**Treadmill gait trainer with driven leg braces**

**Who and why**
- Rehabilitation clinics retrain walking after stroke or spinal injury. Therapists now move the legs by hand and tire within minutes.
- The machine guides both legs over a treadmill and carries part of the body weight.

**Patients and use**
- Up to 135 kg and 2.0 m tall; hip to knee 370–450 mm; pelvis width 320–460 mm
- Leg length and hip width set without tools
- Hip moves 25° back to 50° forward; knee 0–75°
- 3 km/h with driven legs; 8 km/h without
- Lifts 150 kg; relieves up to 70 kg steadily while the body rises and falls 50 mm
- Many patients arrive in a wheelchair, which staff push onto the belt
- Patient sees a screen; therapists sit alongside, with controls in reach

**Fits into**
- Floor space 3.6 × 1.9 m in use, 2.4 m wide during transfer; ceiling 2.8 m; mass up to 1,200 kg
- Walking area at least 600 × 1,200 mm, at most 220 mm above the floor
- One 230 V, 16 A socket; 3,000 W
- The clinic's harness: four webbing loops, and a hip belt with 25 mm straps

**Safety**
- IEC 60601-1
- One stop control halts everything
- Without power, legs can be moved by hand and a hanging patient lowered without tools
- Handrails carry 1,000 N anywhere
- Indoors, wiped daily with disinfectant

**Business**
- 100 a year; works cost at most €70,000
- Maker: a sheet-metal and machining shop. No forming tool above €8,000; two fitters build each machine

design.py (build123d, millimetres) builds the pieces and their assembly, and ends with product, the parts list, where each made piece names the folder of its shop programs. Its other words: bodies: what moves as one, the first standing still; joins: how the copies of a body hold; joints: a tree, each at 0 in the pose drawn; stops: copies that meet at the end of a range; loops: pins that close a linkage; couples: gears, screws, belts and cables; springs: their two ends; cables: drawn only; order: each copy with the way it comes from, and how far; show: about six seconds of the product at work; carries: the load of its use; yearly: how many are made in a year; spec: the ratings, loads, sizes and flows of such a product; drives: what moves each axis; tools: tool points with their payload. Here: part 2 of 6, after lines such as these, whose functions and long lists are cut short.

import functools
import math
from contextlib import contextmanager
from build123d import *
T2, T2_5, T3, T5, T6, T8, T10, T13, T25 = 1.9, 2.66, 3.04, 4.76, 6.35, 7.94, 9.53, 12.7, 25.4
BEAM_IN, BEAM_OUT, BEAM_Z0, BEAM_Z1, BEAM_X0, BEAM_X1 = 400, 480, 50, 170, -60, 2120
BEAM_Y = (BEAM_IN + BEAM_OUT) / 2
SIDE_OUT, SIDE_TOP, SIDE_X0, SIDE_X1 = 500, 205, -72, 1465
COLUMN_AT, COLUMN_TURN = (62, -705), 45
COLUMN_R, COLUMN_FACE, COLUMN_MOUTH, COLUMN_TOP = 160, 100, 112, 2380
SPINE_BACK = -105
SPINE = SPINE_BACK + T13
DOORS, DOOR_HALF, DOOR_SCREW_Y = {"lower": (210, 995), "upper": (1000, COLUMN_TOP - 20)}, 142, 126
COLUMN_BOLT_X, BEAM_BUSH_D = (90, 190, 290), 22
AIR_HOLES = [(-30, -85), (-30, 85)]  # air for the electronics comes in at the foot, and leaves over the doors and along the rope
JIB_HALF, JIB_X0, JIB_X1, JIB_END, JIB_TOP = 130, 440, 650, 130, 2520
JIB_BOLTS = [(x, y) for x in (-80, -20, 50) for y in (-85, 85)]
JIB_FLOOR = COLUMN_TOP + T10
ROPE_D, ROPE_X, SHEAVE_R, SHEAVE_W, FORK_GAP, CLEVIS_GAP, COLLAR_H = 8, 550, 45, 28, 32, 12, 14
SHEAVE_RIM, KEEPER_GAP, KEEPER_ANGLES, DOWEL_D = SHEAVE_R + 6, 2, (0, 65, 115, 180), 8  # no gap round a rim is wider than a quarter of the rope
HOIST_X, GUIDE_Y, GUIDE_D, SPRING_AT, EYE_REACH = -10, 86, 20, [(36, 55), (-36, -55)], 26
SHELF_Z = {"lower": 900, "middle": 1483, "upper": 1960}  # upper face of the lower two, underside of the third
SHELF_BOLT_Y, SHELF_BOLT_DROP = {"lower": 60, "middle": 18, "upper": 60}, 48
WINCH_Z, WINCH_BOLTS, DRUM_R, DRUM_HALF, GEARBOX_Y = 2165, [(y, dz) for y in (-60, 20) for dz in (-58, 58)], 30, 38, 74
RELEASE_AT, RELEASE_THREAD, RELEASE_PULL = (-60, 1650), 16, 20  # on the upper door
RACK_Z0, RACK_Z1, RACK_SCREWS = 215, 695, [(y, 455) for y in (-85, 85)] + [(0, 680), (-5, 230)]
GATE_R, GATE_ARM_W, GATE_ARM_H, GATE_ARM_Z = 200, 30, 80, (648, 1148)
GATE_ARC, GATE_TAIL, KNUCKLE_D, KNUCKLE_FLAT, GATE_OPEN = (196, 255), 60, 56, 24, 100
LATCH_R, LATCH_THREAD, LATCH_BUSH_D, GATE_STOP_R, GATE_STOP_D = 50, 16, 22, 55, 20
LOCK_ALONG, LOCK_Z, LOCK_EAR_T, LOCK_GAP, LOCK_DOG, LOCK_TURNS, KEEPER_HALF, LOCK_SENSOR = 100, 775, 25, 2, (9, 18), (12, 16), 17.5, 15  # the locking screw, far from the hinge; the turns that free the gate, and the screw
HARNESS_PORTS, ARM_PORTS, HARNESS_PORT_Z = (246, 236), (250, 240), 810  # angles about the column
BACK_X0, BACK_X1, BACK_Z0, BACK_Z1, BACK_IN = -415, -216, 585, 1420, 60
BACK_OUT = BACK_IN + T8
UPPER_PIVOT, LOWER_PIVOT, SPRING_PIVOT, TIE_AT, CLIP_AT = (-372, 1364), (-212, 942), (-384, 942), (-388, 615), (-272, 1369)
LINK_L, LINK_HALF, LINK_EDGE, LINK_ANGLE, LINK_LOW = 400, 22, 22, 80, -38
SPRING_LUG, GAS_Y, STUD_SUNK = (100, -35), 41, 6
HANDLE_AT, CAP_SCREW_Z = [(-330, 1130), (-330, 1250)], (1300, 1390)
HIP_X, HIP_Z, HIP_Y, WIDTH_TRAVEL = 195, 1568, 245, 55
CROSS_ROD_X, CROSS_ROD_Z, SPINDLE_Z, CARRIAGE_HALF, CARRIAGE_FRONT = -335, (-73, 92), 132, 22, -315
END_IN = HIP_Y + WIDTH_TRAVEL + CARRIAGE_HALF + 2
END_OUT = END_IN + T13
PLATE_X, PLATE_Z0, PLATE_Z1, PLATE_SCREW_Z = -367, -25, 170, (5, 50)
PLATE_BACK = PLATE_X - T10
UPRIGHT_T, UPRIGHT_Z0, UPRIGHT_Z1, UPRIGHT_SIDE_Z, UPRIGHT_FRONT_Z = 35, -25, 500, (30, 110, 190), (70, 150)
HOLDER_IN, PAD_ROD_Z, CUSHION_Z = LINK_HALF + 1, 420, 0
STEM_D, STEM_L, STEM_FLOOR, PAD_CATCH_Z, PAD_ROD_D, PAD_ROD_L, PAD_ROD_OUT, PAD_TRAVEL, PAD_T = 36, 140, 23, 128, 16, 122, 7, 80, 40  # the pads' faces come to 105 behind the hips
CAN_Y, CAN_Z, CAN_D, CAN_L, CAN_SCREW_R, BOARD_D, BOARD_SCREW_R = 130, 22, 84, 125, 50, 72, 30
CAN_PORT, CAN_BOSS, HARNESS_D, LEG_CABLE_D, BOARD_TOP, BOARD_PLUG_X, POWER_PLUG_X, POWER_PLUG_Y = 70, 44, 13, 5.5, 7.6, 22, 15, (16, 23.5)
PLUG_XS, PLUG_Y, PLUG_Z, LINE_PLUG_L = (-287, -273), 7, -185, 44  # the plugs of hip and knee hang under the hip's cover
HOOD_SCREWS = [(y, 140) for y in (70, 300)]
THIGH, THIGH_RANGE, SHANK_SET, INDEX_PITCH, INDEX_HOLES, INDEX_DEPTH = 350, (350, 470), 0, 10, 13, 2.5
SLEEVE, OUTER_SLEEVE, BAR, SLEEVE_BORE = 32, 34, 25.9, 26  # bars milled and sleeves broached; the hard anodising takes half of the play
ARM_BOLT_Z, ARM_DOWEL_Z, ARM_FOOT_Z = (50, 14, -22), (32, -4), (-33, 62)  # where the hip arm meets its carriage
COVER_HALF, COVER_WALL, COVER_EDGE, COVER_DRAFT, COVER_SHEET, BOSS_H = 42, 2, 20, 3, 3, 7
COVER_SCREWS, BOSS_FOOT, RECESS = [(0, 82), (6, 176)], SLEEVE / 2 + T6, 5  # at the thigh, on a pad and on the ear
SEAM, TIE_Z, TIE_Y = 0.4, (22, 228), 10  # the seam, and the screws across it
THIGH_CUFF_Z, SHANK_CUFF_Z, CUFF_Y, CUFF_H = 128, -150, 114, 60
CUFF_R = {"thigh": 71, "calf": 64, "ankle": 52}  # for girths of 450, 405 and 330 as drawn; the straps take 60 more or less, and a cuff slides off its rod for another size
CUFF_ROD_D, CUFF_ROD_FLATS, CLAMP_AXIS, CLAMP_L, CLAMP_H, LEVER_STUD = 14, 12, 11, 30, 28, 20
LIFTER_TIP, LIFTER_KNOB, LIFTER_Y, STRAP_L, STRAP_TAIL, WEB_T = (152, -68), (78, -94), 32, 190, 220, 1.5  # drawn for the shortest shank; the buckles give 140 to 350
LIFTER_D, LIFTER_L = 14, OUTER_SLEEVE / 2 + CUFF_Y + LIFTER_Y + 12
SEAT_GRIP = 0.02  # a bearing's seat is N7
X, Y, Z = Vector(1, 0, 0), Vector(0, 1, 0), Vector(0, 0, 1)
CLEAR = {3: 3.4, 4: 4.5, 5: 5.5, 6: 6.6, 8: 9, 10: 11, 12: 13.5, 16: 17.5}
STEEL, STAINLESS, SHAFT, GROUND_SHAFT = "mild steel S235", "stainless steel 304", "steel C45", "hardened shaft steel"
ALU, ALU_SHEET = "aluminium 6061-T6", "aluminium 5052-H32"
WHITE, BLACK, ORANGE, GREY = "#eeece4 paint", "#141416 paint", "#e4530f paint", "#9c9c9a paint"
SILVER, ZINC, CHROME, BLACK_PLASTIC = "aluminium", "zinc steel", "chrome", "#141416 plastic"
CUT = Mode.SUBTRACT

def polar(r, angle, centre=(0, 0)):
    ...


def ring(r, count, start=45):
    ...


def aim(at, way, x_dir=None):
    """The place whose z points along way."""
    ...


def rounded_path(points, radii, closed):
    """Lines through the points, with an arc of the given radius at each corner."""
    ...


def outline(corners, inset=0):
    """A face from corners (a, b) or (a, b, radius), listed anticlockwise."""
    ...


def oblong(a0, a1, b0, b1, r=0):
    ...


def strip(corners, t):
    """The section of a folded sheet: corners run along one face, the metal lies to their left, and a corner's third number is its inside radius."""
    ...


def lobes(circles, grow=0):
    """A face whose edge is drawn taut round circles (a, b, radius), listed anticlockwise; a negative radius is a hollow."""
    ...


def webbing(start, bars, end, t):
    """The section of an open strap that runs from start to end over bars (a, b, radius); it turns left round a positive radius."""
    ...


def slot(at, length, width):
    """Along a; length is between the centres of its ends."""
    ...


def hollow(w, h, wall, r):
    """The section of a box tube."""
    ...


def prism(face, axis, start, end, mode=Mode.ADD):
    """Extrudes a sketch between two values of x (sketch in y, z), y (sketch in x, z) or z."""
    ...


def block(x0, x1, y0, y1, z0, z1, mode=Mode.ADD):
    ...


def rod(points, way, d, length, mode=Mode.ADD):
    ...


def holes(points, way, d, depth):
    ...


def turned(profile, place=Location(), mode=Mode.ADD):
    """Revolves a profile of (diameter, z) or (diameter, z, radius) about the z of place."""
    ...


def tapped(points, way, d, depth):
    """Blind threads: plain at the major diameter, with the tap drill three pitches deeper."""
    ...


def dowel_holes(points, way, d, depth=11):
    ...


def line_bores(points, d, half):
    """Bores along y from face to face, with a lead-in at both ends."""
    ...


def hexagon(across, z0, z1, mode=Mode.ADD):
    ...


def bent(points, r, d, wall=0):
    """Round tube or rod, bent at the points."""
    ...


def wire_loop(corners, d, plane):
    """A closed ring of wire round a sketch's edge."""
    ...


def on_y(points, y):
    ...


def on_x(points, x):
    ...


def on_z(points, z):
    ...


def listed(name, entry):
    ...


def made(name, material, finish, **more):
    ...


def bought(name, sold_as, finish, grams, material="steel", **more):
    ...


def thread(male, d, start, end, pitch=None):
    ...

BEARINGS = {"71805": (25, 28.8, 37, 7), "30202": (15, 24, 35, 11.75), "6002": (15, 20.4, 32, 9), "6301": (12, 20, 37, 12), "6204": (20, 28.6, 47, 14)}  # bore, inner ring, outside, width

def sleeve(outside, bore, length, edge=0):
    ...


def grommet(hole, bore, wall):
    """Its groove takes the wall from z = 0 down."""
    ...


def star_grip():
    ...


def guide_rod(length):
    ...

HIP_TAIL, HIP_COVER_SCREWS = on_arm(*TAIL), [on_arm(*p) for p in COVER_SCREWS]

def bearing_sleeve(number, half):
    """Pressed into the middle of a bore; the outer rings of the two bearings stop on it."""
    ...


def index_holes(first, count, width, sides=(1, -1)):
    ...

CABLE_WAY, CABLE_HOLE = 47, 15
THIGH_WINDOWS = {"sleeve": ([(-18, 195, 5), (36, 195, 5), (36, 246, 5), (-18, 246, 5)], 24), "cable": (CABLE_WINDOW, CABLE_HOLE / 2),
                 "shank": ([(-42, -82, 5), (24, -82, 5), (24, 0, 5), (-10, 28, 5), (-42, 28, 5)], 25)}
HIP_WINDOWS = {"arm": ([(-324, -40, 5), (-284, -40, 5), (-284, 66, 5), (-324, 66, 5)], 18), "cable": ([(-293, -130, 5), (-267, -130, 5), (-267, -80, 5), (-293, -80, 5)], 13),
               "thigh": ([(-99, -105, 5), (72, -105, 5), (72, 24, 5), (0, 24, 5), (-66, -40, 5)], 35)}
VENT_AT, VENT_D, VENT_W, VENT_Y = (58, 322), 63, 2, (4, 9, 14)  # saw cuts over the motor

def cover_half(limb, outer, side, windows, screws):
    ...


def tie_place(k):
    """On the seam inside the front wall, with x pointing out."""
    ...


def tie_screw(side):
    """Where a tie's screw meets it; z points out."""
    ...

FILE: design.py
def thigh_cover(side, outer):
    with BuildPart() as part:
        cover_half("thigh", outer, side, THIGH_WINDOWS, COVER_SCREWS)
        holes([(VENT_AT[0], side * y, VENT_AT[1]) for y in VENT_Y], Y * side, VENT_D, VENT_W)
        with Locations([tie_place(k) * tie_screw(side) for k in (0, 1)]):
            Cylinder(CLEAR[4] / 2, 4 * COVER_WALL, mode=CUT)
        if outer:
            holes([(0, side * 20, THIGH_CUFF_Z)], Y * side, 9, 40)
            holes([(-40, side * (SLEEVE / 2 + CLAMP_AXIS), THIGH_CUFF_Z)], X, CUFF_ROD_D + 2, 28)
    return part.part


def hip_cover(side, outer):
    with BuildPart() as part:
        cover_half("hip", outer, side, HIP_WINDOWS, HIP_COVER_SCREWS)
    return part.part


@made("Left outer thigh cover", "ABS", WHITE)
def make_left_outer_thigh_cover():
    return thigh_cover(1, True)


@made("Left inner thigh cover", "ABS", WHITE)
def make_left_inner_thigh_cover():
    return thigh_cover(-1, False)


@made("Right outer thigh cover", "ABS", WHITE)
def make_right_outer_thigh_cover():
    return mirror(make_left_outer_thigh_cover(), Plane.XZ)


@made("Right inner thigh cover", "ABS", WHITE)
def make_right_inner_thigh_cover():
    return mirror(make_left_inner_thigh_cover(), Plane.XZ)


@made("Left outer hip cover", "ABS", WHITE)
def make_left_outer_hip_cover():
    return hip_cover(1, True)


@made("Left inner hip cover", "ABS", WHITE)
def make_left_inner_hip_cover():
    return hip_cover(-1, False)


@made("Right outer hip cover", "ABS", WHITE)
def make_right_outer_hip_cover():
    return mirror(make_left_outer_hip_cover(), Plane.XZ)


@made("Right inner hip cover", "ABS", WHITE)
def make_right_inner_hip_cover():
    return mirror(make_left_inner_hip_cover(), Plane.XZ)


def cover_boss(foot, face):
    return sleeve(14, CLEAR[4], face - COVER_WALL - foot, 0.3)


@made("Cover boss", "ABS", "white plastic")
def make_cover_boss():
    return cover_boss(BOSS_FOOT, COVER_HALF)


@made("Short cover boss", "ABS", "white plastic")
def make_short_cover_boss():
    return cover_boss(BOSS_FOOT, COVER_HALF - RECESS)


@made("Long cover boss", "ABS", "white plastic")
def make_long_cover_boss():
    return cover_boss(SLEEVE / 2, COVER_HALF)


@bought("Cover grommet", "rubber grommet for a hole of 15", "black rubber", 1.5, "rubber EPDM")
def make_cover_grommet():
    return grommet(CABLE_HOLE, 2 * LEG_CABLE_D + 0.4, COVER_WALL + 0.8)


def line_plug():
    with BuildPart() as part:
        turned([(0, 0), (8, 0), (11, 10), (13, 10), (13, 24), (11, 24), (11, 36), (8, LINE_PLUG_L), (0, LINE_PLUG_L)])
        for z, way in ((0, Z), (LINE_PLUG_L, -Z)):
            holes([(0, 0, z)], way, LEG_CABLE_D + 0.1, LINE_PLUG_L / 2 - 2)
    return part.part


@bought("Motor plug", "keyed in-line plug and socket, 2 poles, 30 A", "#c8201c plastic", 14, "PA6")
def make_motor_plug():
    return line_plug()


@bought("Signal plug", "keyed in-line plug and socket, 7 poles", BLACK_PLASTIC, 12, "PA6")
def make_signal_plug():
    return line_plug()


@bought("Cover washer", "rubber washer 4 x 8 x 1", "#eeece4 rubber", 0.1, "rubber EPDM")
def make_cover_washer():
    return sleeve(8, 4, 1)


@made("Cover tie", ALU, SILVER)
def make_cover_tie():
    """Kinked to lie on both halves."""
    with BuildPart() as part:
        prism(strip([polar(TIE_Y + 7, -90 - COVER_DRAFT), (0, 0, 3), polar(TIE_Y + 7, 90 + COVER_DRAFT)], 6), "z", -T13 / 2, T13 / 2)
        with Locations([tie_screw(side) for side in (1, -1)]):
            Cylinder(2, 16, mode=CUT)
    return part.part


# ---------------------------------------------------------------- cuffs and foot lifters
CUFF_ROD_PATH = [(135, 0, 0), (0, 0, 0), (0, -185, 0)]
THIGH_ROD_PATH = [(110, 0, 0), *CUFF_ROD_PATH[1:]]
CUFF_ROD_R, CUFF_ROD_STEEL, CUFF_FLAT, CUFF_PAD, CUFF_LIP, BAND_H = 28, "stainless steel 420", 16, 3, 20, 64
HOOK_TAPE, CLIP_T, RIVET_X, RING_BAR = 50, 2, 4, (47, -3)  # the ring's bar, from the shell's flank
CLAMP_BORE, CLAMP_FLATS = CUFF_ROD_D + 0.15, CUFF_ROD_FLATS + 0.1
BUCKLE_DROP, SPRING_EYES, LOOP_FLANK, HEEL_Z = 60, 100, 48, -35
LOOP_LEAN = math.degrees(math.asin(WEB_T / LIFTER_Y))  # of the foot loop's ends, which lie on each other with the hook tape between


@made("Rod clamp", ALU, SILVER)
def make_rod_clamp():
    """The flats of its bore keep the rod from turning; the lever holds only its length."""
    with BuildPart() as part:
        block(-CLAMP_L / 2, CLAMP_L / 2, -12, 12, 0, CLAMP_H)
        with BuildSketch(Plane.YZ.offset(-CLAMP_L / 2)):
            with Locations((0, CLAMP_AXIS)):
                Circle(CLAMP_BORE / 2)
                Rectangle(CLAMP_FLATS, CLAMP_BORE + 1, mode=Mode.INTERSECT)
        extrude(amount=CLAMP_L, mode=CUT)
        holes([(0, 0, CLAMP_AXIS)], Z, 6, CLAMP_H)
    return part.part


def cuff_rod(path):
    """Hardened to 42 HRC."""
    with BuildPart() as part:
        bent(path, CUFF_ROD_R, CUFF_ROD_D)
        for side in (1, -1):
            block(-CUFF_ROD_D, path[0][0], CUFF_ROD_D, path[2][1], side * CUFF_ROD_FLATS / 2, side * CUFF_ROD_D, CUT)
    return part.part


@made("Shank cuff rod", CUFF_ROD_STEEL, "stainless steel")
def make_shank_cuff_rod():
    return cuff_rod(CUFF_ROD_PATH)


@made("Thigh cuff rod", CUFF_ROD_STEEL, "stainless steel")
def make_thigh_cuff_rod():
    return cuff_rod(THIGH_ROD_PATH)


def cuff_shell(r):
    """Open toward +x; the ring's clip is riveted to the flank at +y."""
    bend = r - CUFF_FLAT - T2
    with BuildPart() as part:
        prism(strip([(CUFF_LIP, r), (-r, r, bend), (-r, -r, bend), (CUFF_LIP, -r)], T2), "z", -CUFF_H / 2, CUFF_H / 2)
        holes([(RIVET_X, r, 0)], -Y, 4.1, T2)
    return part.part


def cuff_band(r):
    """A padded strap, coated on the leg's side and with a loop face outside: it lines the shell, goes round the leg and through the ring, and is pulled back onto its hook tape."""
    inside, flat = r - T2 - CUFF_PAD, HOOK_TAPE / 2 + 1
    back, front, outer = inside - CUFF_FLAT, inside - flat, inside + CUFF_PAD + WEB_T
    bars = [(-CUFF_FLAT, CUFF_FLAT, back), (-CUFF_FLAT, -CUFF_FLAT, back), (flat, -flat, front), (flat, flat, front), (RING_BAR[0], r + RING_BAR[1], -CUFF_PAD), (flat, flat, flat - outer)]
    with BuildPart() as part:
        prism(webbing((CUFF_LIP, inside + CUFF_PAD / 2), bars, (outer + CUFF_PAD / 2, -flat - 8), CUFF_PAD), "z", -BAND_H / 2, BAND_H / 2)
        holes([(RIVET_X, inside, 0)], Y, 9, CUFF_PAD)
    return part.part


@made("Thigh cuff shell", ALU_SHEET, BLACK)
def make_thigh_cuff_shell():
    return cuff_shell(CUFF_R["thigh"])


@made("Thigh cuff band", "fabric", "black fabric")
def make_thigh_cuff_band():
    return cuff_band(CUFF_R["thigh"])


@made("Calf cuff shell", ALU_SHEET, BLACK)
def make_calf_cuff_shell():
    return cuff_shell(CUFF_R["calf"])


@made("Calf cuff band", "fabric", "black fabric")
def make_calf_cuff_band():
    return cuff_band(CUFF_R["calf"])


@made("Ankle cuff shell", ALU_SHEET, BLACK)
def make_ankle_cuff_shell():
    return cuff_shell(CUFF_R["ankle"])


@made("Ankle cuff band", "fabric", "black fabric")
def make_ankle_cuff_band():
    return cuff_band(CUFF_R["ankle"])


@bought("Cuff ring", "stainless strap ring for 65 webbing on a rivet clip", "stainless steel", 30)
def make_cuff_ring():
    """The clip lies on y = 0, and its knuckle against the shell's edge."""
    hinge = Vector(CUFF_LIP + 3.5, -1.5, 0)
    reach, half = Vector(*RING_BAR) - hinge, BAND_H / 2 + 3
    with BuildPart() as part:
        prism(oblong(RIVET_X - 12, hinge.X, -20, 20, 3), "y", 0, CLIP_T)
        rod([hinge - Z * 17], Z, 7, 34)
        wire_loop([(0, -half, 3), (reach.length, -half, 3), (reach.length, half, 3), (0, half, 3)], 4, Plane(origin=hinge, x_dir=reach, z_dir=reach.cross(Z)))
        holes([(RIVET_X, 0, 0)], Y, 4.1, CLIP_T)
    return part.part


@listed("Cuff rivet", {"bought": "RIVET 4x4", "finish": "stainless steel"})
def make_cuff_rivet():
    with BuildPart() as part:
        turned([(0, -6.4), (3.6, -6.1), (6, -5.2), (7, -4), (4, -4), (4, 0), (7, 0), (6, 1.2), (3.6, 2.1), (0, 2.4)])
    return part.part


@bought("Hook tape", "sew-on hook tape 50 x 50", "black fabric", 1, "fabric")
def make_hook_tape():
    with BuildPart() as part:
        prism(oblong(-HOOK_TAPE / 2, HOOK_TAPE / 2, -HOOK_TAPE / 2, HOOK_TAPE / 2, 3), "z", 0, WEB_T)
    return part.part


@made("Lifter bracket", ALU, SILVER)
def make_lifter_bracket():
    with BuildPart() as part:
        prism(lobes([(-12, -108, 3), (125, -99, 12), (*LIFTER_TIP, 13), (112, -79, -10), (-12, -92, 3)]), "y", 0, T10)
        holes(on_y([LIFTER_TIP], 0), Y, CLEAR[8], T10)
        holes(on_y([LIFTER_KNOB], 0), Y, 6, T10)
    return part.part


@bought("Lifter knob", "knurled knob 20 with stud M6 x 9", BLACK_PLASTIC, 7, "PA6", threads=[thread(True, 6, (0, 0, 0), (0, 0, -9))])
def make_lifter_knob():
    with BuildPart() as part:
        turned([(0, -9), (5, -9), (6, -8.5), (6, 0), (12, 0), (12, 3), (20, 4), (20, 11, 2), (0, 11)])
    return part.part


@made("Lifter rod", STAINLESS, "stainless steel")
def make_lifter_rod():
    with BuildPart() as part:
        rod([(0, 0, 0)], Z, LIFTER_D, LIFTER_L)
        tapped([(0, 0, 0)], Z, 8, 16)
        tapped([(0, 0, LIFTER_L)], -Z, 8, 16)
    return part.part


@made("Lifter strap", "fabric", "black fabric")
def make_lifter_strap():
    """From its eye up through the buckle, over the rod and down through the buckle again; the tail hangs in front."""
    r, gap = LIFTER_D / 2, 0.1
    bars = [(-20 - WEB_T / 2, -BUCKLE_DROP + 16, 20), (0, 0, -r), (20 + WEB_T * 1.5 + gap, -BUCKLE_DROP + 16, 20), (40 + WEB_T * 1.5 + gap, -BUCKLE_DROP - 20, 40)]
    with BuildPart() as part:
        prism(webbing((0, 12 - STRAP_L), bars, (26, -STRAP_TAIL), WEB_T), "y", -10, 10)
    return part.part


@made("Strap eye", "fabric", "black fabric")
def make_strap_eye():
    """Folded round the spring's bar, and sewn on both faces of the strap over 35."""
    with BuildPart() as part:
        prism(webbing((-WEB_T, 47), [(-10 - WEB_T * 1.5, 11, -10), (0, 0, 2), (10 + WEB_T * 1.5, 11, -10)], (WEB_T, 47), WEB_T), "y", -10, 10)
    return part.part


@bought("Buckle", "cam buckle clip for 20 webbing", BLACK_PLASTIC, 9, "acetal (POM)")
def make_buckle():
    """Its cam squeezes both runs of the strap."""
    with BuildPart() as part:
        prism(outline([(-4, -14, 1.5), (7, -14, 1.5), (10, -12, 1.5), (7, 14, 2), (-4, 14, 1.5)]), "y", -14, 14)
        block(0.15 - WEB_T / 2, WEB_T * 1.5 - 0.05, -10.5, 10.5, -14, 14, CUT)
        block(6, 11, -9, 9, 2, 9, CUT)
    return part.part


@bought("Lifter spring", "stainless extension spring 18 x 70, 1.2 N/mm, with two strap eyes", "stainless steel", 55)
def make_lifter_spring():
    """From the bar of its upper eye down; the lower bar lies across it."""
    with BuildPart() as part:
        turned([(0, -14), (12, -14), (18, -18), (18, -82), (12, -86), (0, -86)])
        wire_loop([(-14, -16, 4), (14, -16, 4), (14, 0, 4), (-14, 0, 4)], 4, Plane.YZ)
        wire_loop([(-30, -SPRING_EYES, 4), (30, -SPRING_EYES, 4), (30, -84, 4), (-30, -84, 4)], 4, Plane.XZ)
    return part.part


@made("Foot loop", "fabric", "black fabric")
def make_foot_loop():
    """Goes through both springs' eyes and under the forefoot, and closes on top with hook tape."""
    ends = [polar(side * (LIFTER_Y + HOOK_TAPE / 2), 180 - LOOP_LEAN, polar(2 + WEB_T / 2, 90 - LOOP_LEAN, (side * LIFTER_Y, 0))) for side in (-1, 1)]
    half = [(LIFTER_Y, 0, 2), (LOOP_FLANK - 8, HEEL_Z + 14, 8), (LOOP_FLANK - 15, HEEL_Z - 14, 15)]
    with BuildPart() as part:
        prism(webbing(ends[0], [(-y, z, r) for y, z, r in half] + half[::-1], ends[1], WEB_T), "x", -HOOK_TAPE / 2, HOOK_TAPE / 2)
    return part.part


@made("Heel strap", "fabric", "black fabric")
def make_heel_strap():
    """Sewn to both flanks of the foot loop, which it keeps from slipping off the toes."""
    y = LOOP_FLANK + WEB_T
    with BuildPart() as part:
        prism(webbing((HOOK_TAPE / 2, y + WEB_T / 2), [(-150, y - 40, 40), (-150, 40 - y, 40)], (HOOK_TAPE / 2, -y - WEB_T / 2), WEB_T), "z", -12.5, 12.5)
    return part.part


# ---------------------------------------------------------------- pelvis frame
WIDTH_SET = "twin lead screw Tr12 x 3, right and left hand, with two bronze nuts"
LINK_WAY = polar(LINK_L, LINK_ANGLE)
HOLDER_PIVOTS = [(p[0] + LINK_WAY[0] - HIP_X, p[1] + LINK_WAY[1] - HIP_Z) for p in (UPPER_PIVOT, LOWER_PIVOT)]
UPRIGHT_X = PLATE_BACK - UPRIGHT_T / 2
BOARD_HOLES = ring(BOARD_SCREW_R, 3, 90)
BELT_ROD_Z, BELT_ROD_D, BELT_ROD_L, CARRIAGE_BACK = CROSS_ROD_Z[1] + 21, 14, 170, CROSS_ROD_X - 22
PAD_SLOT_Z, TICK_W, TICK_DEPTH = (260, UPRIGHT_Z1 - 20), 0.8, 0.3
TICKS = [((HOLDER_IN - 2 - length / 2, z), length) for z in range(PAD_SLOT_Z[0], PAD_SLOT_Z[1] + 1, 10) for length in [6 if z % 50 else 11]]  # the back pad's height
PAD_SEAT = STEM_L + PAD_ROD_OUT - PAD_ROD_L  # of the rod's inner end
PAD_INDEX_Z, PAD_HOLES = PAD_CATCH_Z - PAD_SEAT - PAD_TRAVEL, PAD_TRAVEL // INDEX_PITCH + 1


@made("Hip carriage", ALU, SILVER)
def make_hip_carriage():
    with BuildPart() as part:
        prism(oblong(CARRIAGE_BACK, CARRIAGE_FRONT, CROSS_ROD_Z[0] - 22, SPINDLE_Z + 20, 6), "y", -CARRIAGE_HALF, CARRIAGE_HALF)
        holes([(CROSS_ROD_X, -CARRIAGE_HALF, z) for z in CROSS_ROD_Z], Y, 25, 2 * CARRIAGE_HALF)
        holes([(CROSS_ROD_X, -CARRIAGE_HALF, SPINDLE_Z)], Y, 22, 2 * CARRIAGE_HALF)
        holes([(CROSS_ROD_X, 0, CROSS_ROD_Z[0])], -X, 8, CROSS_ROD_X - CARRIAGE_BACK)
        holes([(CROSS_ROD_X, 0, SPINDLE_Z)], Z, 5, 20)
        holes([(CARRIAGE_FRONT, 0, z) for z in (BELT_ROD_Z, *ARM_BOLT_Z)], -X, 8.5, CARRIAGE_FRONT - CARRIAGE_BACK)
        dowel_holes([(CARRIAGE_FRONT, 0, z) for z in ARM_DOWEL_Z], -X, DOWEL_D - 0.02)
    return part.part


@made("Cross rod", GROUND_SHAFT, "steel")
def make_cross_rod():
    with BuildPart() as part:
        rod([(0, 0, -END_OUT)], Z, GUIDE_D, 2 * END_OUT)
    return part.part

@bought("Width spindle", WIDTH_SET, "steel", 720)
def make_width_spindle():
    half = [(16, HIP_Y - WIDTH_TRAVEL - CARRIAGE_HALF), (12, HIP_Y - WIDTH_TRAVEL - CARRIAGE_HALF), (12, END_IN - 0.1), (9.95, END_IN - 0.1), (9.95, END_OUT + 20), (0, END_OUT + 20)]
    with BuildPart() as part:
        turned([(d, -z) for d, z in half[::-1]] + half)
    return part.part


@bought("Width nut", WIDTH_SET, "bronze", 100, "phosphor bronze")
def make_width_nut():
    return sleeve(22, 12.1, 2 * CARRIAGE_HALF, 0.5)


@bought("Handwheel", "spoked handwheel 90 with handle, bore 10", BLACK_PLASTIC, 130, "PA6-GF30", threads=[thread(False, 5, (0, 12, 8), (0, 5, 8))])
def make_handwheel():
    with BuildPart() as part:
        turned([(10, 0), (24, 0), (24, 24), (0, 24), (0, 20), (10, 20)])
        turned([(66, 17, 5.5), (90, 17, 5.5), (90, 31, 5.5), (66, 31, 5.5)])
        for x, y in ring(37, 3, 30):
            prism(lobes([(x / 4, y / 4, 4), (x, y, 3.5)]), "z", 20, 25)
        turned([(0, 28), (10, 28), (13, 56, 4), (0, 56)], Pos(0, -39, 0))
        holes([(0, 0, 8)], Y, 5, 12)
    return part.part


@bought("Ball knob", "ball knob 32 with stud M8 x 25", BLACK_PLASTIC, 35, "bakelite", threads=[thread(True, 8, (0, 0, 0), (0, 0, -25))])
def make_ball_knob():
    with BuildPart() as part:
        turned([(0, -25), (7, -25), (8, -24.5), (8, 2), (0, 2)])
        with Locations((0, 0, 15)):
            Sphere(16)
    return part.part


@made("End plate", ALU, SILVER)
def make_end_plate():
    with BuildPart() as part:
        prism(outline([(PLATE_X, PLATE_Z0 - 20), (CROSS_ROD_X - 20, CROSS_ROD_Z[0] - 22, 8), (CROSS_ROD_X + 22, CROSS_ROD_Z[0] - 22, 8), (CROSS_ROD_X + 22, SPINDLE_Z + 22, 8), (PLATE_X, SPINDLE_Z + 22)]), "y", -T13 / 2, T13 / 2)
        holes([(CROSS_ROD_X, -T13 / 2, z) for z in CROSS_ROD_Z], Y, GUIDE_D + 0.03, T13)
        holes([(CROSS_ROD_X, -T13 / 2, SPINDLE_Z)], Y, 10, T13)
        holes([(CROSS_ROD_X, 0, z) for z in CROSS_ROD_Z], X, 6, 22)
        tapped([(PLATE_X, 0, z) for z in PLATE_SCREW_Z], X, 6, 13)
    return part.part


@made("Pelvis plate", ALU, SILVER)
def make_pelvis_plate():
    with BuildPart() as part:
        prism(oblong(-END_OUT, END_OUT, PLATE_Z0, PLATE_Z1, 6), "x", PLATE_BACK, PLATE_X)
        holes([(PLATE_X, 0, z) for z in (CUSHION_Z, *UPRIGHT_FRONT_Z)], -X, CLEAR[8], T10)
        for side in (1, -1):
            prism(oblong(*sorted((side * 205, side * 295)), 0, 62, 14), "x", PLATE_BACK, PLATE_X, CUT)
            holes([(PLATE_X, side * (END_IN + T13 / 2), z) for z in PLATE_SCREW_Z], -X, CLEAR[6], T10)
            holes([(PLATE_X, side * y, z) for y, z in HOOD_SCREWS] + [(PLATE_X, side * CAN_Y + way * CAN_SCREW_R, CAN_Z) for way in (1, -1)], -X, 5, T10)
            holes([(PLATE_X, side * CAN_Y + y, CAN_Z + z) for y, z in BOARD_HOLES], -X, 3, T10)
    return part.part


@made("Spindle hood", ALU_SHEET, WHITE)
def make_spindle_hood():
    """About the middle between its screws."""
    half = (HOOD_SCREWS[1][0] - HOOD_SCREWS[0][0]) / 2
    with BuildPart() as part:
        prism(strip([(PLATE_BACK, 75), (PLATE_BACK, 200, 4), (CARRIAGE_FRONT + 8, 200, 4), (CARRIAGE_FRONT + 8, 160)], T2), "y", -half - 36, half + 36)
        holes([(PLATE_BACK, side * half, HOOD_SCREWS[0][1]) for side in (1, -1)], -X, CLEAR[5], T2)
    return part.part


@made("Upright", ALU, SILVER)
def make_upright():
    with BuildPart() as part:
        block(PLATE_BACK - UPRIGHT_T, PLATE_BACK, -HOLDER_IN, HOLDER_IN, UPRIGHT_Z0, UPRIGHT_Z1)
        prism(lobes([(0, z, 5) for z in PAD_SLOT_Z]), "x", PLATE_BACK - UPRIGHT_T, PLATE_BACK, CUT)
        holes([(UPRIGHT_X, -HOLDER_IN, z) for z in UPRIGHT_SIDE_Z], Y, 8, 2 * HOLDER_IN)
        holes([(PLATE_BACK, 0, z) for z in UPRIGHT_FRONT_Z], -X, 8, UPRIGHT_T)
        holes([(PLATE_BACK, 0, CUSHION_Z)], -X, CLEAR[8], UPRIGHT_T)
        for tick in TICKS:
            prism(slot(*tick, TICK_W), "x", PLATE_BACK - TICK_DEPTH, PLATE_BACK, CUT)
    return part.part


@made("Holder plate", ALU, GREY)
def make_holder_plate():
    (bx, bz), lower = HOLDER_PIVOTS
    with BuildPart() as part:
        prism(lobes([(bx, bz, 22), (bx - 4, -8, 16), (*lower, 22), (PLATE_BACK + 29, -110, -30), (PLATE_BACK - 6, bz + 17, 5)]), "y", 0, T6)
        holes([(UPRIGHT_X, 0, z) for z in UPRIGHT_SIDE_Z], Y, CLEAR[8], T6)
        holes(on_y(HOLDER_PIVOTS, 0), Y, LINK_AXLE_HOLE, T6)
    return part.part


@made("Pad stem", ALU, SILVER)
def make_pad_stem():
    """The rod of the back pad or the pelvis cushion slides in it."""
    bore = PAD_ROD_D + 0.1
    with BuildPart() as part:
        turned([(8, 0), (39, 0), (40, 0.5), (40, 21), (38, 22), (STEM_D, 22), (STEM_D, STEM_L - 0.5), (STEM_D - 1, STEM_L), (bore, STEM_L), (bore, STEM_FLOOR), (8, STEM_FLOOR - 2.4)])
        holes([(0, 0, PAD_CATCH_Z)], Y, 10, STEM_D)
    return part.part


@made("Pad rod", STAINLESS, "stainless steel")
def make_pad_rod():
    with BuildPart() as part:
        rod([(0, 0, 0)], Z, PAD_ROD_D, PAD_ROD_L)
        index_holes(PAD_INDEX_Z, PAD_HOLES, PAD_ROD_D, (1,))
        tapped([(0, 0, PAD_ROD_L)], -Z, 6, 9)
    return part.part


def stud_lever(stud):
    with BuildPart() as part:
        turned([(0, -stud), (7, -stud), (8, 0.5 - stud), (8, 0), (18, 0), (18, 26, 4), (0, 26)])
        prism(lobes([(2, 18, 6), (62, 32, 5)]), "y", -5, 5)
    return part.part


@bought("Long lever", "adjustable clamping lever M8 x 50", BLACK_PLASTIC, 55, "zinc", threads=[thread(True, 8, (0, 0, 0), (0, 0, -50))])
def make_long_lever():
    return stud_lever(50)


@bought("Rail lever", "adjustable clamping lever M8 x 63", BLACK_PLASTIC, 60, "zinc", threads=[thread(True, 8, (0, 0, -45), (0, 0, -63))])
def make_rail_lever():
    return stud_lever(63)


@made("Back pad plate", ALU_SHEET, BLACK)
def make_back_pad_plate():
    with BuildPart() as part:
        prism(oblong(-85, 85, -125, 125, 25), "x", 0, T5)
        holes([(0, 0, 0)], X, CLEAR[6], T5)
    return part.part


@made("Back pad", "foam", "black foam")
def make_back_pad():
    with BuildPart() as part:
        prism(oblong(-90, 90, -130, 130, 30), "x", 0, PAD_T)
        fillet(part.faces().sort_by(Axis.X)[-1].edges(), 8)
        holes([(0, 0, 0)], X, 20, 8)
    return part.part


@made("Belt rod", STAINLESS, "stainless steel")
def make_belt_rod():
    """A washer on its end keeps the anchor on."""
    with BuildPart() as part:
        rod([(0, 0, 0)], Z, BELT_ROD_D, BELT_ROD_L)
        tapped([(0, 0, 0)], Z, 8, 16)
        tapped([(0, 0, BELT_ROD_L)], -Z, 8, 16)
    return part.part


BELT_SLOTS = [[(x, side * y, 5) for x, y in ((-14, 12), (14, 12), (14, 23), (-14, 23))][::side] for side in (1, -1)]


@made("Belt anchor", ALU, "black aluminium")
def make_belt_anchor():
    """Takes the harness's hip belt, and slides on its rod."""
    with BuildPart() as part:
        prism(lobes([(-14, -3, 8), (14, -3, 8), (4, 14, 8)]), "y", -28, 28)
        holes([(-25, 0, 0)], X, BELT_ROD_D + 0.5, 50)
        holes([(4, 0, 0)], Z, 6, 25)
        for corners in BELT_SLOTS:
            prism(outline(corners), "z", -12, 23, CUT)
    return part.part


@made("Sensor can", "PA12", BLACK_PLASTIC)
def make_sensor_can():
    ribs = [p for z in range(18, CAN_L - 12, 8) for p in ((CAN_D, z), (CAN_D - 3, z + 1), (CAN_D - 3, z + 3), (CAN_D, z + 4))]
    with BuildPart() as part:
        prism(lobes([(-CAN_SCREW_R, 0, 8), (0, -0.5, 40), (CAN_SCREW_R, 0, 8), (0, 0.5, 40)]), "z", 0, 4)
        turned([(0, 0), (CAN_D, 0), *ribs, (CAN_D, CAN_L, 4), (0, CAN_L)])
        holes([(0, 0, 0)], Z, CAN_D - 8, CAN_L - 4)
        holes([(0, 0, 0)], Z, 32.5, CAN_L)
        rod([(0, CAN_BOSS - 8, CAN_PORT)], Y, 28, 8)
        holes([(0, 0, CAN_PORT)], Y, 18, CAN_D)
        holes([(side * CAN_SCREW_R, 0, 0) for side in (1, -1)], Z, CLEAR[5], 4)
    return part.part


@bought("Cable gland", "multiple cable gland M32 x 1.5", "#9a9690 plastic", 35, "PA6", threads=[thread(True, 32, (0, 0, 0), (0, 0, -12), 1.5)])
def make_cable_gland():
    with BuildPart() as part:
        turned([(0, -12), (32, -12), (32, 0), (38, 0), (38, 26, 6), (0, 26)])
        hexagon(41, 0, 16)
        holes([(0, 0, -12)], Z, 24, 38)
    return part.part


@bought("Gland nut", "lock nut M32 x 1.5", "#9a9690 plastic", 6, "PA6", threads=[thread(False, 32, (0, 0, 0), (0, 0, 7), 1.5)])
def make_gland_nut():
    with BuildPart() as part:
        hexagon(41, 0, 7)
        holes([(0, 0, 0)], Z, 32, 7)
    return part.part


@made("Sensor board", "FR4", "green")
def make_sensor_board():
    """Amplifies the two force sensors of a leg, and joins the motors and their encoders to the harness."""
    with BuildPart() as part:
        rod([(0, 0, 0)], Z, BOARD_D, 1.6)
        holes(on_z(BOARD_HOLES, 0), Z, 3.2, 1.6)
    return part.part


@made("Board spacer", "acetal (POM)", "white plastic")
def make_board_spacer():
    return sleeve(7, CLEAR[3], 6)


# ---------------------------------------------------------------- parallelogram and back post
GAS_SPRING = "gas spring 14/28, 1300 N, stroke 190, with eyes"  # about 1,600 N where the patient walks: balances the orthosis' 420 N within 20 N there, and parks it at the top
LINK_AXLE_D, LINK_AXLE_HOLE, AXLE_THREAD, AXLE_SHORT, SPACER_PLAY = 15, 15.03, 17, 0.4, 0.1  # an axle's screws draw the plates onto its spacers, which are faced to the measured gap


def link_stop(angle, side, reach):
    """Where a bar of 20 meets the lower link at that angle."""
    return polar(LINK_EDGE + 10, angle + side * 90, polar(reach, angle, LOWER_PIVOT))


POST_AXLES = [UPPER_PIVOT, LOWER_PIVOT, SPRING_PIVOT, TIE_AT]
LINK_STOPS = [link_stop(LINK_ANGLE, 1, 70), link_stop(LINK_LOW, -1, 50)]


def link_seats():
    """One bore at each end takes both bearings and the sleeve between them."""
    line_bores([(0, 0), (LINK_L, 0)], 32 - SEAT_GRIP, LINK_HALF)


@made("Upper link", ALU, WHITE)
def make_upper_link():
    with BuildPart() as part:
        prism(lobes([(0, 0, LINK_EDGE), (*SPRING_LUG, 14), (165, -40, -40), (298, -24, -44), (LINK_L, 0, LINK_EDGE), (310, 40, 22)]), "y", -LINK_HALF, LINK_HALF)
        link_seats()
        holes(on_y([SPRING_LUG], LINK_HALF), -Y, 20.1, STUD_SUNK)
        tapped(on_y([SPRING_LUG], LINK_HALF - STUD_SUNK), -Y, 8, 16)
    return part.part


@made("Lower link", ALU, GREY)
def make_lower_link():
    with BuildPart() as part:
        prism(lobes([(0, 0, LINK_EDGE), (LINK_L, 0, LINK_EDGE)]), "y", -LINK_HALF, LINK_HALF)
        link_seats()
    return part.part


@made("Link sleeve", ALU, "aluminium")
def make_link_sleeve():
    return bearing_sleeve("6002", LINK_HALF)


def link_axle(half):
    d = LINK_AXLE_D - 0.01
    with BuildPart() as part:
        turned([(0, -half), (d - 1, -half), (d, 0.5 - half), (d, half - 0.5), (d - 1, half), (0, half)])
        for side in (1, -1):
            tapped([(0, 0, side * half)], Z * -side, 8, AXLE_THREAD)
    return part.part


@made("Post axle", SHAFT, ZINC)
def make_post_axle():
    return link_axle(BACK_OUT - AXLE_SHORT)


@made("Holder axle", SHAFT, ZINC)
def make_holder_axle():
    return link_axle(HOLDER_IN + T6 - AXLE_SHORT)


@made("Post spacer", STAINLESS, "stainless steel")
def make_post_spacer():
    return sleeve(20, LINK_AXLE_D + 0.5, BACK_IN - LINK_HALF - SPACER_PLAY, 0.3)


@made("Pivot sleeve", STAINLESS, "stainless steel")
def make_pivot_sleeve():
    return sleeve(20, LINK_AXLE_D + 0.5, 2 * (LINK_HALF - BEARINGS["6002"][3]), 0.3)


@made("Holder shim", STAINLESS, "stainless steel")
def make_holder_shim():
    return sleeve(20, LINK_AXLE_D + 0.5, HOLDER_IN - LINK_HALF - SPACER_PLAY)


@made("Eye spacer", STAINLESS, "stainless steel")
def make_eye_spacer():
    return sleeve(20, LINK_AXLE_D + 0.5, BACK_IN - GAS_Y - 5.2, 0.3)


@made("Long eye spacer", STAINLESS, "stainless steel")
def make_long_eye_spacer():
    return sleeve(20, LINK_AXLE_D + 0.5, BACK_IN + GAS_Y - 5.2, 0.3)


@made("Spring stud", SHAFT, ZINC)
def make_spring_stud():
    """Let into the upper link; the gas spring's eye turns on it."""
    shoulder = GAS_Y - LINK_HALF - 5.2
    with BuildPart() as part:
        turned([(8.2, -STUD_SUNK), (19, -STUD_SUNK), (20, 0.5 - STUD_SUNK), (20, shoulder), (LINK_AXLE_D, shoulder), (LINK_AXLE_D, shoulder + 10), (LINK_AXLE_D - 0.8, shoulder + 10.4), (8.2, shoulder + 10.4)])
    return part.part


@made("End washer", STAINLESS, "stainless steel")
def make_end_washer():
    return sleeve(26, CLEAR[8], T2)


@made("Axle washer", STAINLESS, "stainless steel")
def make_axle_washer():
    return sleeve(22, CLEAR[8], T2)


def gas_eye():
    rod([(0, -5, 0)], Y, 26, 10)
    holes([(0, -6, 0)], Y, LINK_AXLE_D + 0.1, 12)


@bought("Gas spring tube", GAS_SPRING, "blackened steel", 620)
def make_gas_spring_tube():
    with BuildPart() as part:
        turned([(0, -10), (9, -10), (9, -24), (28, -24, 4), (28, -290, 4), (14, -290), (14, -40), (0, -40)])
        gas_eye()
    return part.part


@bought("Gas spring rod", GAS_SPRING, CHROME, 370)
def make_gas_spring_rod():
    with BuildPart() as part:
        turned([(0, 10), (9, 10), (9, 24), (14, 24), (14, 290), (0, 290)])
        gas_eye()
    return part.part


def harness_slot():
    return lobes([(GATE_KINK[0], GATE_ARM_Z[1] + z, 10) for z in (15, GATE_ARM_H - 15)])


def post_cheek(more, d):
    x = LOWER_PIVOT[0] + 64
    with BuildPart() as part:
        prism(outline([(BACK_X0, BACK_Z0, 6), (BACK_X1, BACK_Z0, 6), (BACK_X1, 850, 15), (x, 885, 30), (x, 985, 30), (BACK_X1, 1030, 15), (BACK_X1, BACK_Z1, 6), (BACK_X0, BACK_Z1, 6)]), "y", 0, T8)
        holes(on_y(POST_AXLES, 0), Y, LINK_AXLE_HOLE, T8)
        holes(on_y(more, 0), Y, d, T8)
    return part.part


@made("Left post cheek", STEEL, WHITE)
def make_left_post_cheek():
    return post_cheek(HANDLE_AT, 6)


@made("Right post cheek", STEEL, WHITE)
def make_right_post_cheek():
    with BuildPart() as part:
        add(post_cheek([CLIP_AT], CLEAR[8]))
        prism(harness_slot(), "y", 0, T8, CUT)
    return part.part


@made("Post back", STEEL, WHITE)
def make_post_back():
    with BuildPart() as part:
        block(BACK_X0, BACK_X0 + T6, -BACK_IN, BACK_IN, BACK_Z0 + 6, BACK_Z1 - 6)
        holes([(BACK_X0, 0, z) for z in CAP_SCREW_Z], X, 6, T6)
    return part.part


@made("Post front", STEEL, WHITE)
def make_post_front():
    with BuildPart() as part:
        block(BACK_X1 - T5, BACK_X1, -BACK_IN, BACK_IN, BACK_Z0 + 6, 835)
    return part.part


@made("Link stop", STEEL, WHITE)
def make_link_stop():
    with BuildPart() as part:
        rod([(0, 0, -BACK_IN)], Z, 20, 2 * BACK_IN)
    return part.part


@made("Post cap", "PA12", WHITE)
def make_post_cap():
    corners = [(BACK_X0 - 58, -BACK_OUT, 36), (BACK_X0, -BACK_OUT), (BACK_X0, BACK_OUT), (BACK_X0 - 58, BACK_OUT, 36)]
    with BuildPart() as part:
        prism(outline(corners), "z", 1268, BACK_Z1)
        prism(outline(corners, 3), "z", 1271, BACK_Z1 - 3, CUT)
        block(BACK_X0 - 4, BACK_X0, -BACK_IN + 5, BACK_IN - 5, 1315, 1375, CUT)
        holes([(BACK_X0, 0, z) for z in CAP_SCREW_Z], -X, CLEAR[6], 4)
        holes([(BACK_X0 - 50, 0, z) for z in CAP_SCREW_Z], -X, 14, 10)
    return part.part


@bought("Gate handle", "bow handle, holes 120 apart", BLACK_PLASTIC, 45, "PA6-GF30")
def make_gate_handle():
    with BuildPart() as part:
        prism(outline([(-72, 0), (-48, 0), (-48, 28, 8), (48, 28, 8), (48, 0), (72, 0), (72, 42, 16), (-72, 42, 16)]), "y", -10, 10)
        holes([(side * 60, 0, 0) for side in (1, -1)], Z, CLEAR[6], 9)
        holes([(side * 60, 0, 9) for side in (1, -1)], Z, 11, 40)
    return part.part


@bought("Cable clip", "screw-on cable saddle M8 for 14 conduit", BLACK_PLASTIC, 8, "PA6", threads=[thread(False, 8, (0, 0, 0), (0, 0, 11))])
def make_cable_clip():
    with BuildPart() as part:
        block(-10, 10, -9, 9, 0, 30)
        holes([(0, 0, 0)], Z, 8, 11)
        holes([(0, -9, 20)], Y, 15, 18)
    return part.part


# ---------------------------------------------------------------- gate
GATE_LATCH = "spring indexing plunger M16 x 1, pin 10 x 92"
GATE_START_Y = -BACK_OUT - T10
GATE_TANGENT = polar(GATE_R, GATE_ARC[0], COLUMN_AT)
GATE_KINK = polar((-150 - GATE_TANGENT[1]) / math.sin(math.radians(GATE_ARC[0] - 90)), GATE_ARC[0] - 90, GATE_TANGENT)
GATE_CORNER = polar(GATE_R / math.cos(math.radians(GATE_ARC[1] - GATE_ARC[0]) / 2), sum(GATE_ARC) / 2, COLUMN_AT)
GATE_END = polar(GATE_TAIL, GATE_ARC[1] + 90, polar(GATE_R, GATE_ARC[1], COLUMN_AT))
GATE_PATH, GATE_BENDS = on_z([(GATE_KINK[0], GATE_START_Y), GATE_KINK, GATE_CORNER, GATE_END], 0), (0, 120, GATE_R, 0)
HINGE_AT, HINGE_TURN = polar(KNUCKLE_FLAT, GATE_ARC[1] + 90, GATE_END), GATE_ARC[1] - 90  # the hinge's x points along the arms
LATCH_AT = polar(LATCH_R, HINGE_TURN, HINGE_AT)
GATE_STOPS = [polar((GATE_ARM_W + GATE_STOP_D) / 2, angle + side * 90, polar(GATE_STOP_R, angle)) for angle, side in ((0, -1), (GATE_OPEN, 1))]
HINGE_SHIMS, HINGE_PIN_OUT = 3, 2  # both take up what welding leaves between lugs and knuckles
LUG_Z = (GATE_ARM_Z[0] - 2 - T10, GATE_ARM_Z[1] + GATE_ARM_H + 2.5 + HINGE_SHIMS)
HINGE_PIN_L = LUG_Z[1] + T10 - LUG_Z[0] + HINGE_PIN_OUT
LOCK_AT = polar(LOCK_ALONG, GATE_ARC[0] - 90, GATE_TANGENT)
LOCK_FRAME = Pos(*LOCK_AT, LOCK_Z) * Rot(0, 0, math.degrees(math.atan2(HINGE_AT[1] - LOCK_AT[1], HINGE_AT[0] - LOCK_AT[0])))  # x points to the hinge, across the gate's way
KEEPER_FACE, LOCK_STUD = LOCK_EAR_T / 2 + LOCK_GAP, 50


def gate_arm():
    start = Plane(origin=GATE_PATH[0], x_dir=X, z_dir=-Y)
    sweep(hollow(GATE_ARM_W, GATE_ARM_H, 3, 6).moved(start.location), rounded_path([Vector(p) for p in GATE_PATH], GATE_BENDS, False))


@made("Upper gate arm", STEEL, WHITE)
def make_upper_gate_arm():
    """The harnesses of both legs run inside."""
    with BuildPart() as part:
        gate_arm()
        holes([(*polar(GATE_R, angle, COLUMN_AT), 0) for angle in ARM_PORTS], -Z, 22, GATE_ARM_H)
    return part.part


@made("Lower gate arm", STEEL, WHITE)
def make_lower_gate_arm():
    with BuildPart() as part:
        gate_arm()
        holes([(*LATCH_AT, -GATE_ARM_H)], Z, LATCH_BUSH_D + 0.2, 2 * GATE_ARM_H)
    return part.part


@made("Latch bush", STEEL, WHITE)
def make_latch_bush():
    """Welded into the arm; it takes the plunger's thread, and guides its pin right down to the lug."""
    under = GATE_ARM_H - LATCH_THREAD
    with BuildPart() as part:
        turned([(10.1, 0), (LATCH_BUSH_D, 0), (LATCH_BUSH_D, GATE_ARM_H), (16, GATE_ARM_H), (16, under), (15, under), (15, under - 3), (10.1, under - 4.5)])
    return part.part


@made("Gate shield", STEEL, WHITE)
def make_gate_shield():
    r = GATE_R + GATE_ARM_W / 2
    corners = [polar(8, GATE_ARC[1] + 90, polar(r, GATE_ARC[1], COLUMN_AT)), (*polar(r / math.cos(math.radians(GATE_ARC[1] - GATE_ARC[0]) / 2), sum(GATE_ARC) / 2, COLUMN_AT), r),
               polar(75, GATE_ARC[0] - 90, polar(r, GATE_ARC[0], COLUMN_AT))]
    with BuildPart() as part:
        prism(strip(corners, T3), "z", GATE_ARM_Z[0] + 42, GATE_ARM_Z[1] + 36)
    return part.part


@made("Arm plate", STEEL, WHITE)
def make_arm_plate():
    with BuildPart() as part:
        prism(outline([(-358, 632, 8), (-226, 632, 8), (-226, 1280, 60), (-358, 1280, 60)]), "y", GATE_START_Y, -BACK_OUT)
        prism(harness_slot(), "y", GATE_START_Y, -BACK_OUT, CUT)
    return part.part


@made("Gate knuckle", STEEL, WHITE)
def make_gate_knuckle():
    with BuildPart() as part:
        turned([(25, 0), (KNUCKLE_D - 2, 0), (KNUCKLE_D, 1), (KNUCKLE_D, GATE_ARM_H - 1), (KNUCKLE_D - 2, GATE_ARM_H), (25, GATE_ARM_H)])
        block(KNUCKLE_FLAT, KNUCKLE_D, -KNUCKLE_D, KNUCKLE_D, 0, GATE_ARM_H, CUT)
    return part.part


@made("Gate stop", STEEL, WHITE)
def make_gate_stop():
    with BuildPart() as part:
        rod([(0, 0, 0)], Z, GATE_STOP_D, 30)
    return part.part


@made("Hinge lug", STEEL, WHITE)
def make_hinge_lug():
    """The plunger rides on it, and drops in where the gate is shut and where it is open."""
    with BuildPart() as part:
        with BuildSketch():
            add(lobes([(*GATE_STOPS[1], 15), (-34, -110, 0), (74, -60, 0), (0, 0, LATCH_R + 14)]))
            with Locations((GATE_TAIL + KNUCKLE_FLAT, -GATE_R)):
                Circle(COLUMN_R, mode=CUT)
            Circle((GUIDE_D + 0.03) / 2, mode=CUT)
            with Locations([polar(LATCH_R, angle) for angle in (0, GATE_OPEN)]):
                Circle(10.1 / 2, mode=CUT)
        extrude(amount=T10)
    return part.part


@made("Hinge pin", GROUND_SHAFT, "steel")
def make_hinge_pin():
    return guide_rod(HINGE_PIN_L)


@bought("Latch body", GATE_LATCH, "blackened steel", 40, threads=[thread(True, 16, (0, 0, 0), (0, 0, -LATCH_THREAD), 1)])
def make_latch_body():
    with BuildPart() as part:
        rod([(0, 0, -LATCH_THREAD)], Z, 16, LATCH_THREAD)
        hexagon(19, 0, 14)
        holes([(0, 0, -LATCH_THREAD)], Z, 10, LATCH_THREAD + 14)
    return part.part


@bought("Latch pin", GATE_LATCH, BLACK_PLASTIC, 85)
def make_latch_pin():
    with BuildPart() as part:
        turned([(0, -91), (8, -91), (10, -90), (10, 14), (16, 14), (16, 22), (32, 27), (32, 36, 4), (0, 36)])
    return part.part


@bought("Hinge shims", "shim rings DIN 988 20 x 28, packed to fit", "steel", 7)
def make_hinge_shims():
    return sleeve(28, GUIDE_D + 0.2, HINGE_SHIMS)


@made("Lock ear", STEEL, WHITE)
def make_lock_ear():
    with BuildPart() as part:
        block(-LOCK_EAR_T / 2, LOCK_EAR_T / 2, -15, 15, GATE_ARM_Z[0] + GATE_ARM_H - LOCK_Z, 16)
        holes([(-LOCK_EAR_T / 2, 0, 0)], X, 12, LOCK_EAR_T)
    return part.part


@made("Lock keeper", STEEL, WHITE)
def make_lock_keeper():
    """Welded to the column."""
    column = (LOCK_FRAME.inverse() * Pos(*COLUMN_AT, LOCK_Z)).position
    with BuildPart() as part:
        block(KEEPER_FACE, column.X, -KEEPER_HALF, KEEPER_HALF, -T25 / 2, T25 / 2)
        holes([column - Z * T25], Z, 2 * COLUMN_R, 2 * T25)
        d, depth = LOCK_DOG[0] + 0.1, LOCK_DOG[1] + 6
        turned([(0, 0), (12, 0), (d, 6 - d / 2), (d, depth), (0, depth + 0.3 * d)], aim((KEEPER_FACE, 0, 0), X), CUT)
        holes([(KEEPER_FACE + LOCK_SENSOR, -KEEPER_HALF, 0)], Y, 12, 2 * KEEPER_HALF)
    return part.part


@bought("Lock screw", "star knob 63 with stud M12 x 50 and a dog point 9 on a cone", BLACK_PLASTIC, 110, "PA6", threads=[thread(True, 12, (0, 0, 0), (0, 0, -LOCK_STUD))])
def make_lock_screw():
    d, cone = LOCK_DOG[0], LOCK_STUD + 6 - LOCK_DOG[0] / 2
    with BuildPart() as part:
        turned([(0, -cone - LOCK_DOG[1]), (d - 3, -cone - LOCK_DOG[1]), (d, 3 - cone - LOCK_DOG[1]), (d, -cone), (12, -LOCK_STUD), (12, 0), (0, 0)])
        star_grip()
    return part.part


# ---------------------------------------------------------------- column and jib
COLUMN_OUTLINE = [(0, 0, COLUMN_R), (COLUMN_FACE - 14, 14 - COLUMN_R, 14), (COLUMN_FACE - 14, COLUMN_R - 14, 14)]
DOOR_SCREW_Z = {name: [z0 + 35 + k * (z1 - z0 - 70) / count for k in range(count + 1)] for (name, (z0, z1)), count in zip(DOORS.items(), (1, 2))}
SHELF_WAY = {"lower": -1, "middle": -1, "upper": 1}
SHELF_BOLTS = [(side * SHELF_BOLT_Y[name], z + SHELF_WAY[name] * SHELF_BOLT_DROP) for name, z in SHELF_Z.items() for side in (1, -1)]
CABLE_PORTS = {-1: [(45, 905)], 1: [(55, 1050), (40, LOCK_Z)]}  # x and z of the holes for cables in each side of the column
SPINE_PORT, JIB_PORT = (-72, -15, 705, 790, 12), (62, -52)


def from_column(x, y):
    return polar(y, COLUMN_TURN + 90, polar(x, COLUMN_TURN, COLUMN_AT))


def column_shell(side):
    with BuildPart() as part:
        corners = [(-COLUMN_R, 0), (-COLUMN_R, -side * COLUMN_R, COLUMN_R - T6), (COLUMN_FACE, -side * COLUMN_R, 8), (COLUMN_FACE, -side * COLUMN_MOUTH)]
        prism(strip(corners[::side], T6), "z", BEAM_Z0, COLUMN_TOP - T13)
        block(-COLUMN_R, 0, -1, 1, BEAM_Z0, COLUMN_TOP, CUT)
        holes([(COLUMN_FACE, -side * DOOR_SCREW_Y, z) for places in DOOR_SCREW_Z.values() for z in places], -X, 5, T6)
        holes(on_y(CABLE_PORTS[-side], -side * COLUMN_R), Y * side, 22, T6)
        for angle in HARNESS_PORTS if side > 0 else ():
            way = Vector(polar(1, angle - COLUMN_TURN))
            extrude(lobes([(0, -22, 10), (0, 22, 10)]).moved(aim(way * (COLUMN_R - 10) + Z * HARNESS_PORT_Z, way, Z.cross(way))), 12, dir=way, taper=-2, mode=CUT)
    return part.part


@made("Front shell", STEEL, WHITE)
def make_front_shell():
    return column_shell(1)


@made("Rear shell", STEEL, WHITE)
def make_rear_shell():
    return column_shell(-1)


@made("Column spine", STEEL, WHITE)
def make_column_spine():
    half = math.floor(10 * math.sqrt((COLUMN_R - T6) ** 2 - SPINE_BACK ** 2)) / 10
    with BuildPart() as part:
        block(SPINE_BACK, SPINE, -half, half, BEAM_Z0, COLUMN_TOP - T13)
        holes(on_x(SHELF_BOLTS, SPINE) + [(SPINE, y, WINCH_Z + dz) for y, dz in WINCH_BOLTS], -X, 10, T13)
        holes(on_x(RACK_SCREWS, SPINE), -X, 6, T13)
        prism(oblong(*SPINE_PORT), "x", SPINE_BACK, SPINE, CUT)
    return part.part


@made("Column foot", STEEL, WHITE)
def make_column_foot():
    edge = polar(460, COLUMN_TURN, from_column(0, 13 - COLUMN_R))
    with BuildPart() as part:
        prism(lobes([(*COLUMN_AT, COLUMN_R - 3), (*edge, 10), (edge[0], -BEAM_IN - 10, 10), (60, -BEAM_IN - 10, 10)]), "z", BEAM_Z0 - T25, BEAM_Z0)
        holes([(x, -BEAM_Y, BEAM_Z0) for x in COLUMN_BOLT_X], -Z, 12, T25)
        holes([(*COLUMN_AT, BEAM_Z0)], -Z, 16, T25)
        holes([(*from_column(*p), BEAM_Z0) for p in AIR_HOLES], -Z, 50, T25)
    return part.part

@made("Column top", STEEL, WHITE)
def make_column_top():
    with BuildPart() as part:
        prism(lobes(COLUMN_OUTLINE), "z", COLUMN_TOP - T13, COLUMN_TOP)
        holes(on_z(JIB_BOLTS, COLUMN_TOP), -Z, 12, T13)
        holes([(HOIST_X + SHEAVE_R, 0, COLUMN_TOP)], -Z, 44, T13)
        holes([(*JIB_PORT, COLUMN_TOP)], -Z, 22, T13)
    return part.part


def door(name, ports=()):
    with BuildPart() as part:
        prism(oblong(-DOOR_HALF, DOOR_HALF, *DOORS[name], 6), "x", COLUMN_FACE, COLUMN_FACE + T2)
        holes([(COLUMN_FACE, side * DOOR_SCREW_Y, z) for side in (1, -1) for z in DOOR_SCREW_Z[name]], X, CLEAR[5], T2)
        for port in on_x(ports, COLUMN_FACE):
            holes([port], X, 12.5, T2)
    return part.part


@made("Lower door", STEEL, WHITE)
def make_lower_door():
    return door("lower")


@made("Upper door", STEEL, WHITE)
def make_upper_door():
    return door("upper", [RELEASE_AT])


@made("Foot cover", STEEL, WHITE)
def make_foot_cover():
    """Closes the wedge between the column and the side cover."""
    reach = math.floor((-SIDE_OUT - COLUMN_AT[1]) / math.sin(math.radians(COLUMN_TURN))) - 1
    tip = reach + COLUMN_R - 12
    with BuildPart() as part:
        prism(strip([(COLUMN_R, SIDE_TOP), (-COLUMN_R + 3, SIDE_TOP, 3), (-COLUMN_R + 3, BEAM_Z0)], T2_5), "x", COLUMN_FACE, tip)
        prism(outline([(tip, reach - tip), (tip, COLUMN_R), (reach - COLUMN_R, COLUMN_R)]), "z", 0, SIDE_TOP, CUT)
    return part.part


JIB_BACK = [from_column(-COLUMN_R - 5, side * JIB_HALF) for side in (-1, 1)]
JIB_KNEES = [(x, p[1] + x - p[0]) for x, p in zip((JIB_X1, JIB_X0), JIB_BACK)]
JIB_OUTLINE = [(*JIB_BACK[0], 0), (*JIB_KNEES[0], 12), (JIB_X1, JIB_END, 12), (JIB_X0, JIB_END, 0), (*JIB_KNEES[1], 8), (*JIB_BACK[1], 12)]
ROPE_KNEE = (ROPE_X - SHEAVE_R, COLUMN_AT[1] + ROPE_X - COLUMN_AT[0] + SHEAVE_R * math.tan(math.radians(COLUMN_TURN / 2)))
PILLARS = [from_column(-135, 0), from_column(300, 90), from_column(300, -90), (625, -280), (610, 90), (480, 90)]
PILLARS += [polar(SHEAVE_RIM + KEEPER_GAP + 8, angle, ROPE_KNEE) for angle in (-COLUMN_TURN, 0)]  # these two keep the rope on the level sheave
RIM_PATH = [(JIB_X0, JIB_END), (-150, JIB_END, 8), (-300, -20, 8), (-300, JIB_BACK[0][1], 8), JIB_BACK[0]]


@made("Jib floor", STEEL, WHITE)
def make_jib_floor():
    with BuildPart() as part:
        prism(outline(JIB_OUTLINE), "z", COLUMN_TOP, JIB_FLOOR)
        holes([(*from_column(*p), COLUMN_TOP) for p in JIB_BOLTS], Z, CLEAR[12], T10)
        holes([(*from_column(HOIST_X + SHEAVE_R, 0), COLUMN_TOP)], Z, 44, T10)
        holes([(*from_column(*JIB_PORT), COLUMN_TOP)], Z, 22, T10)
        holes([(ROPE_X, 0, COLUMN_TOP)], Z, 14, T10)
        holes([(ROPE_X, 32, COLUMN_TOP)], Z, 12, T10)
    return part.part
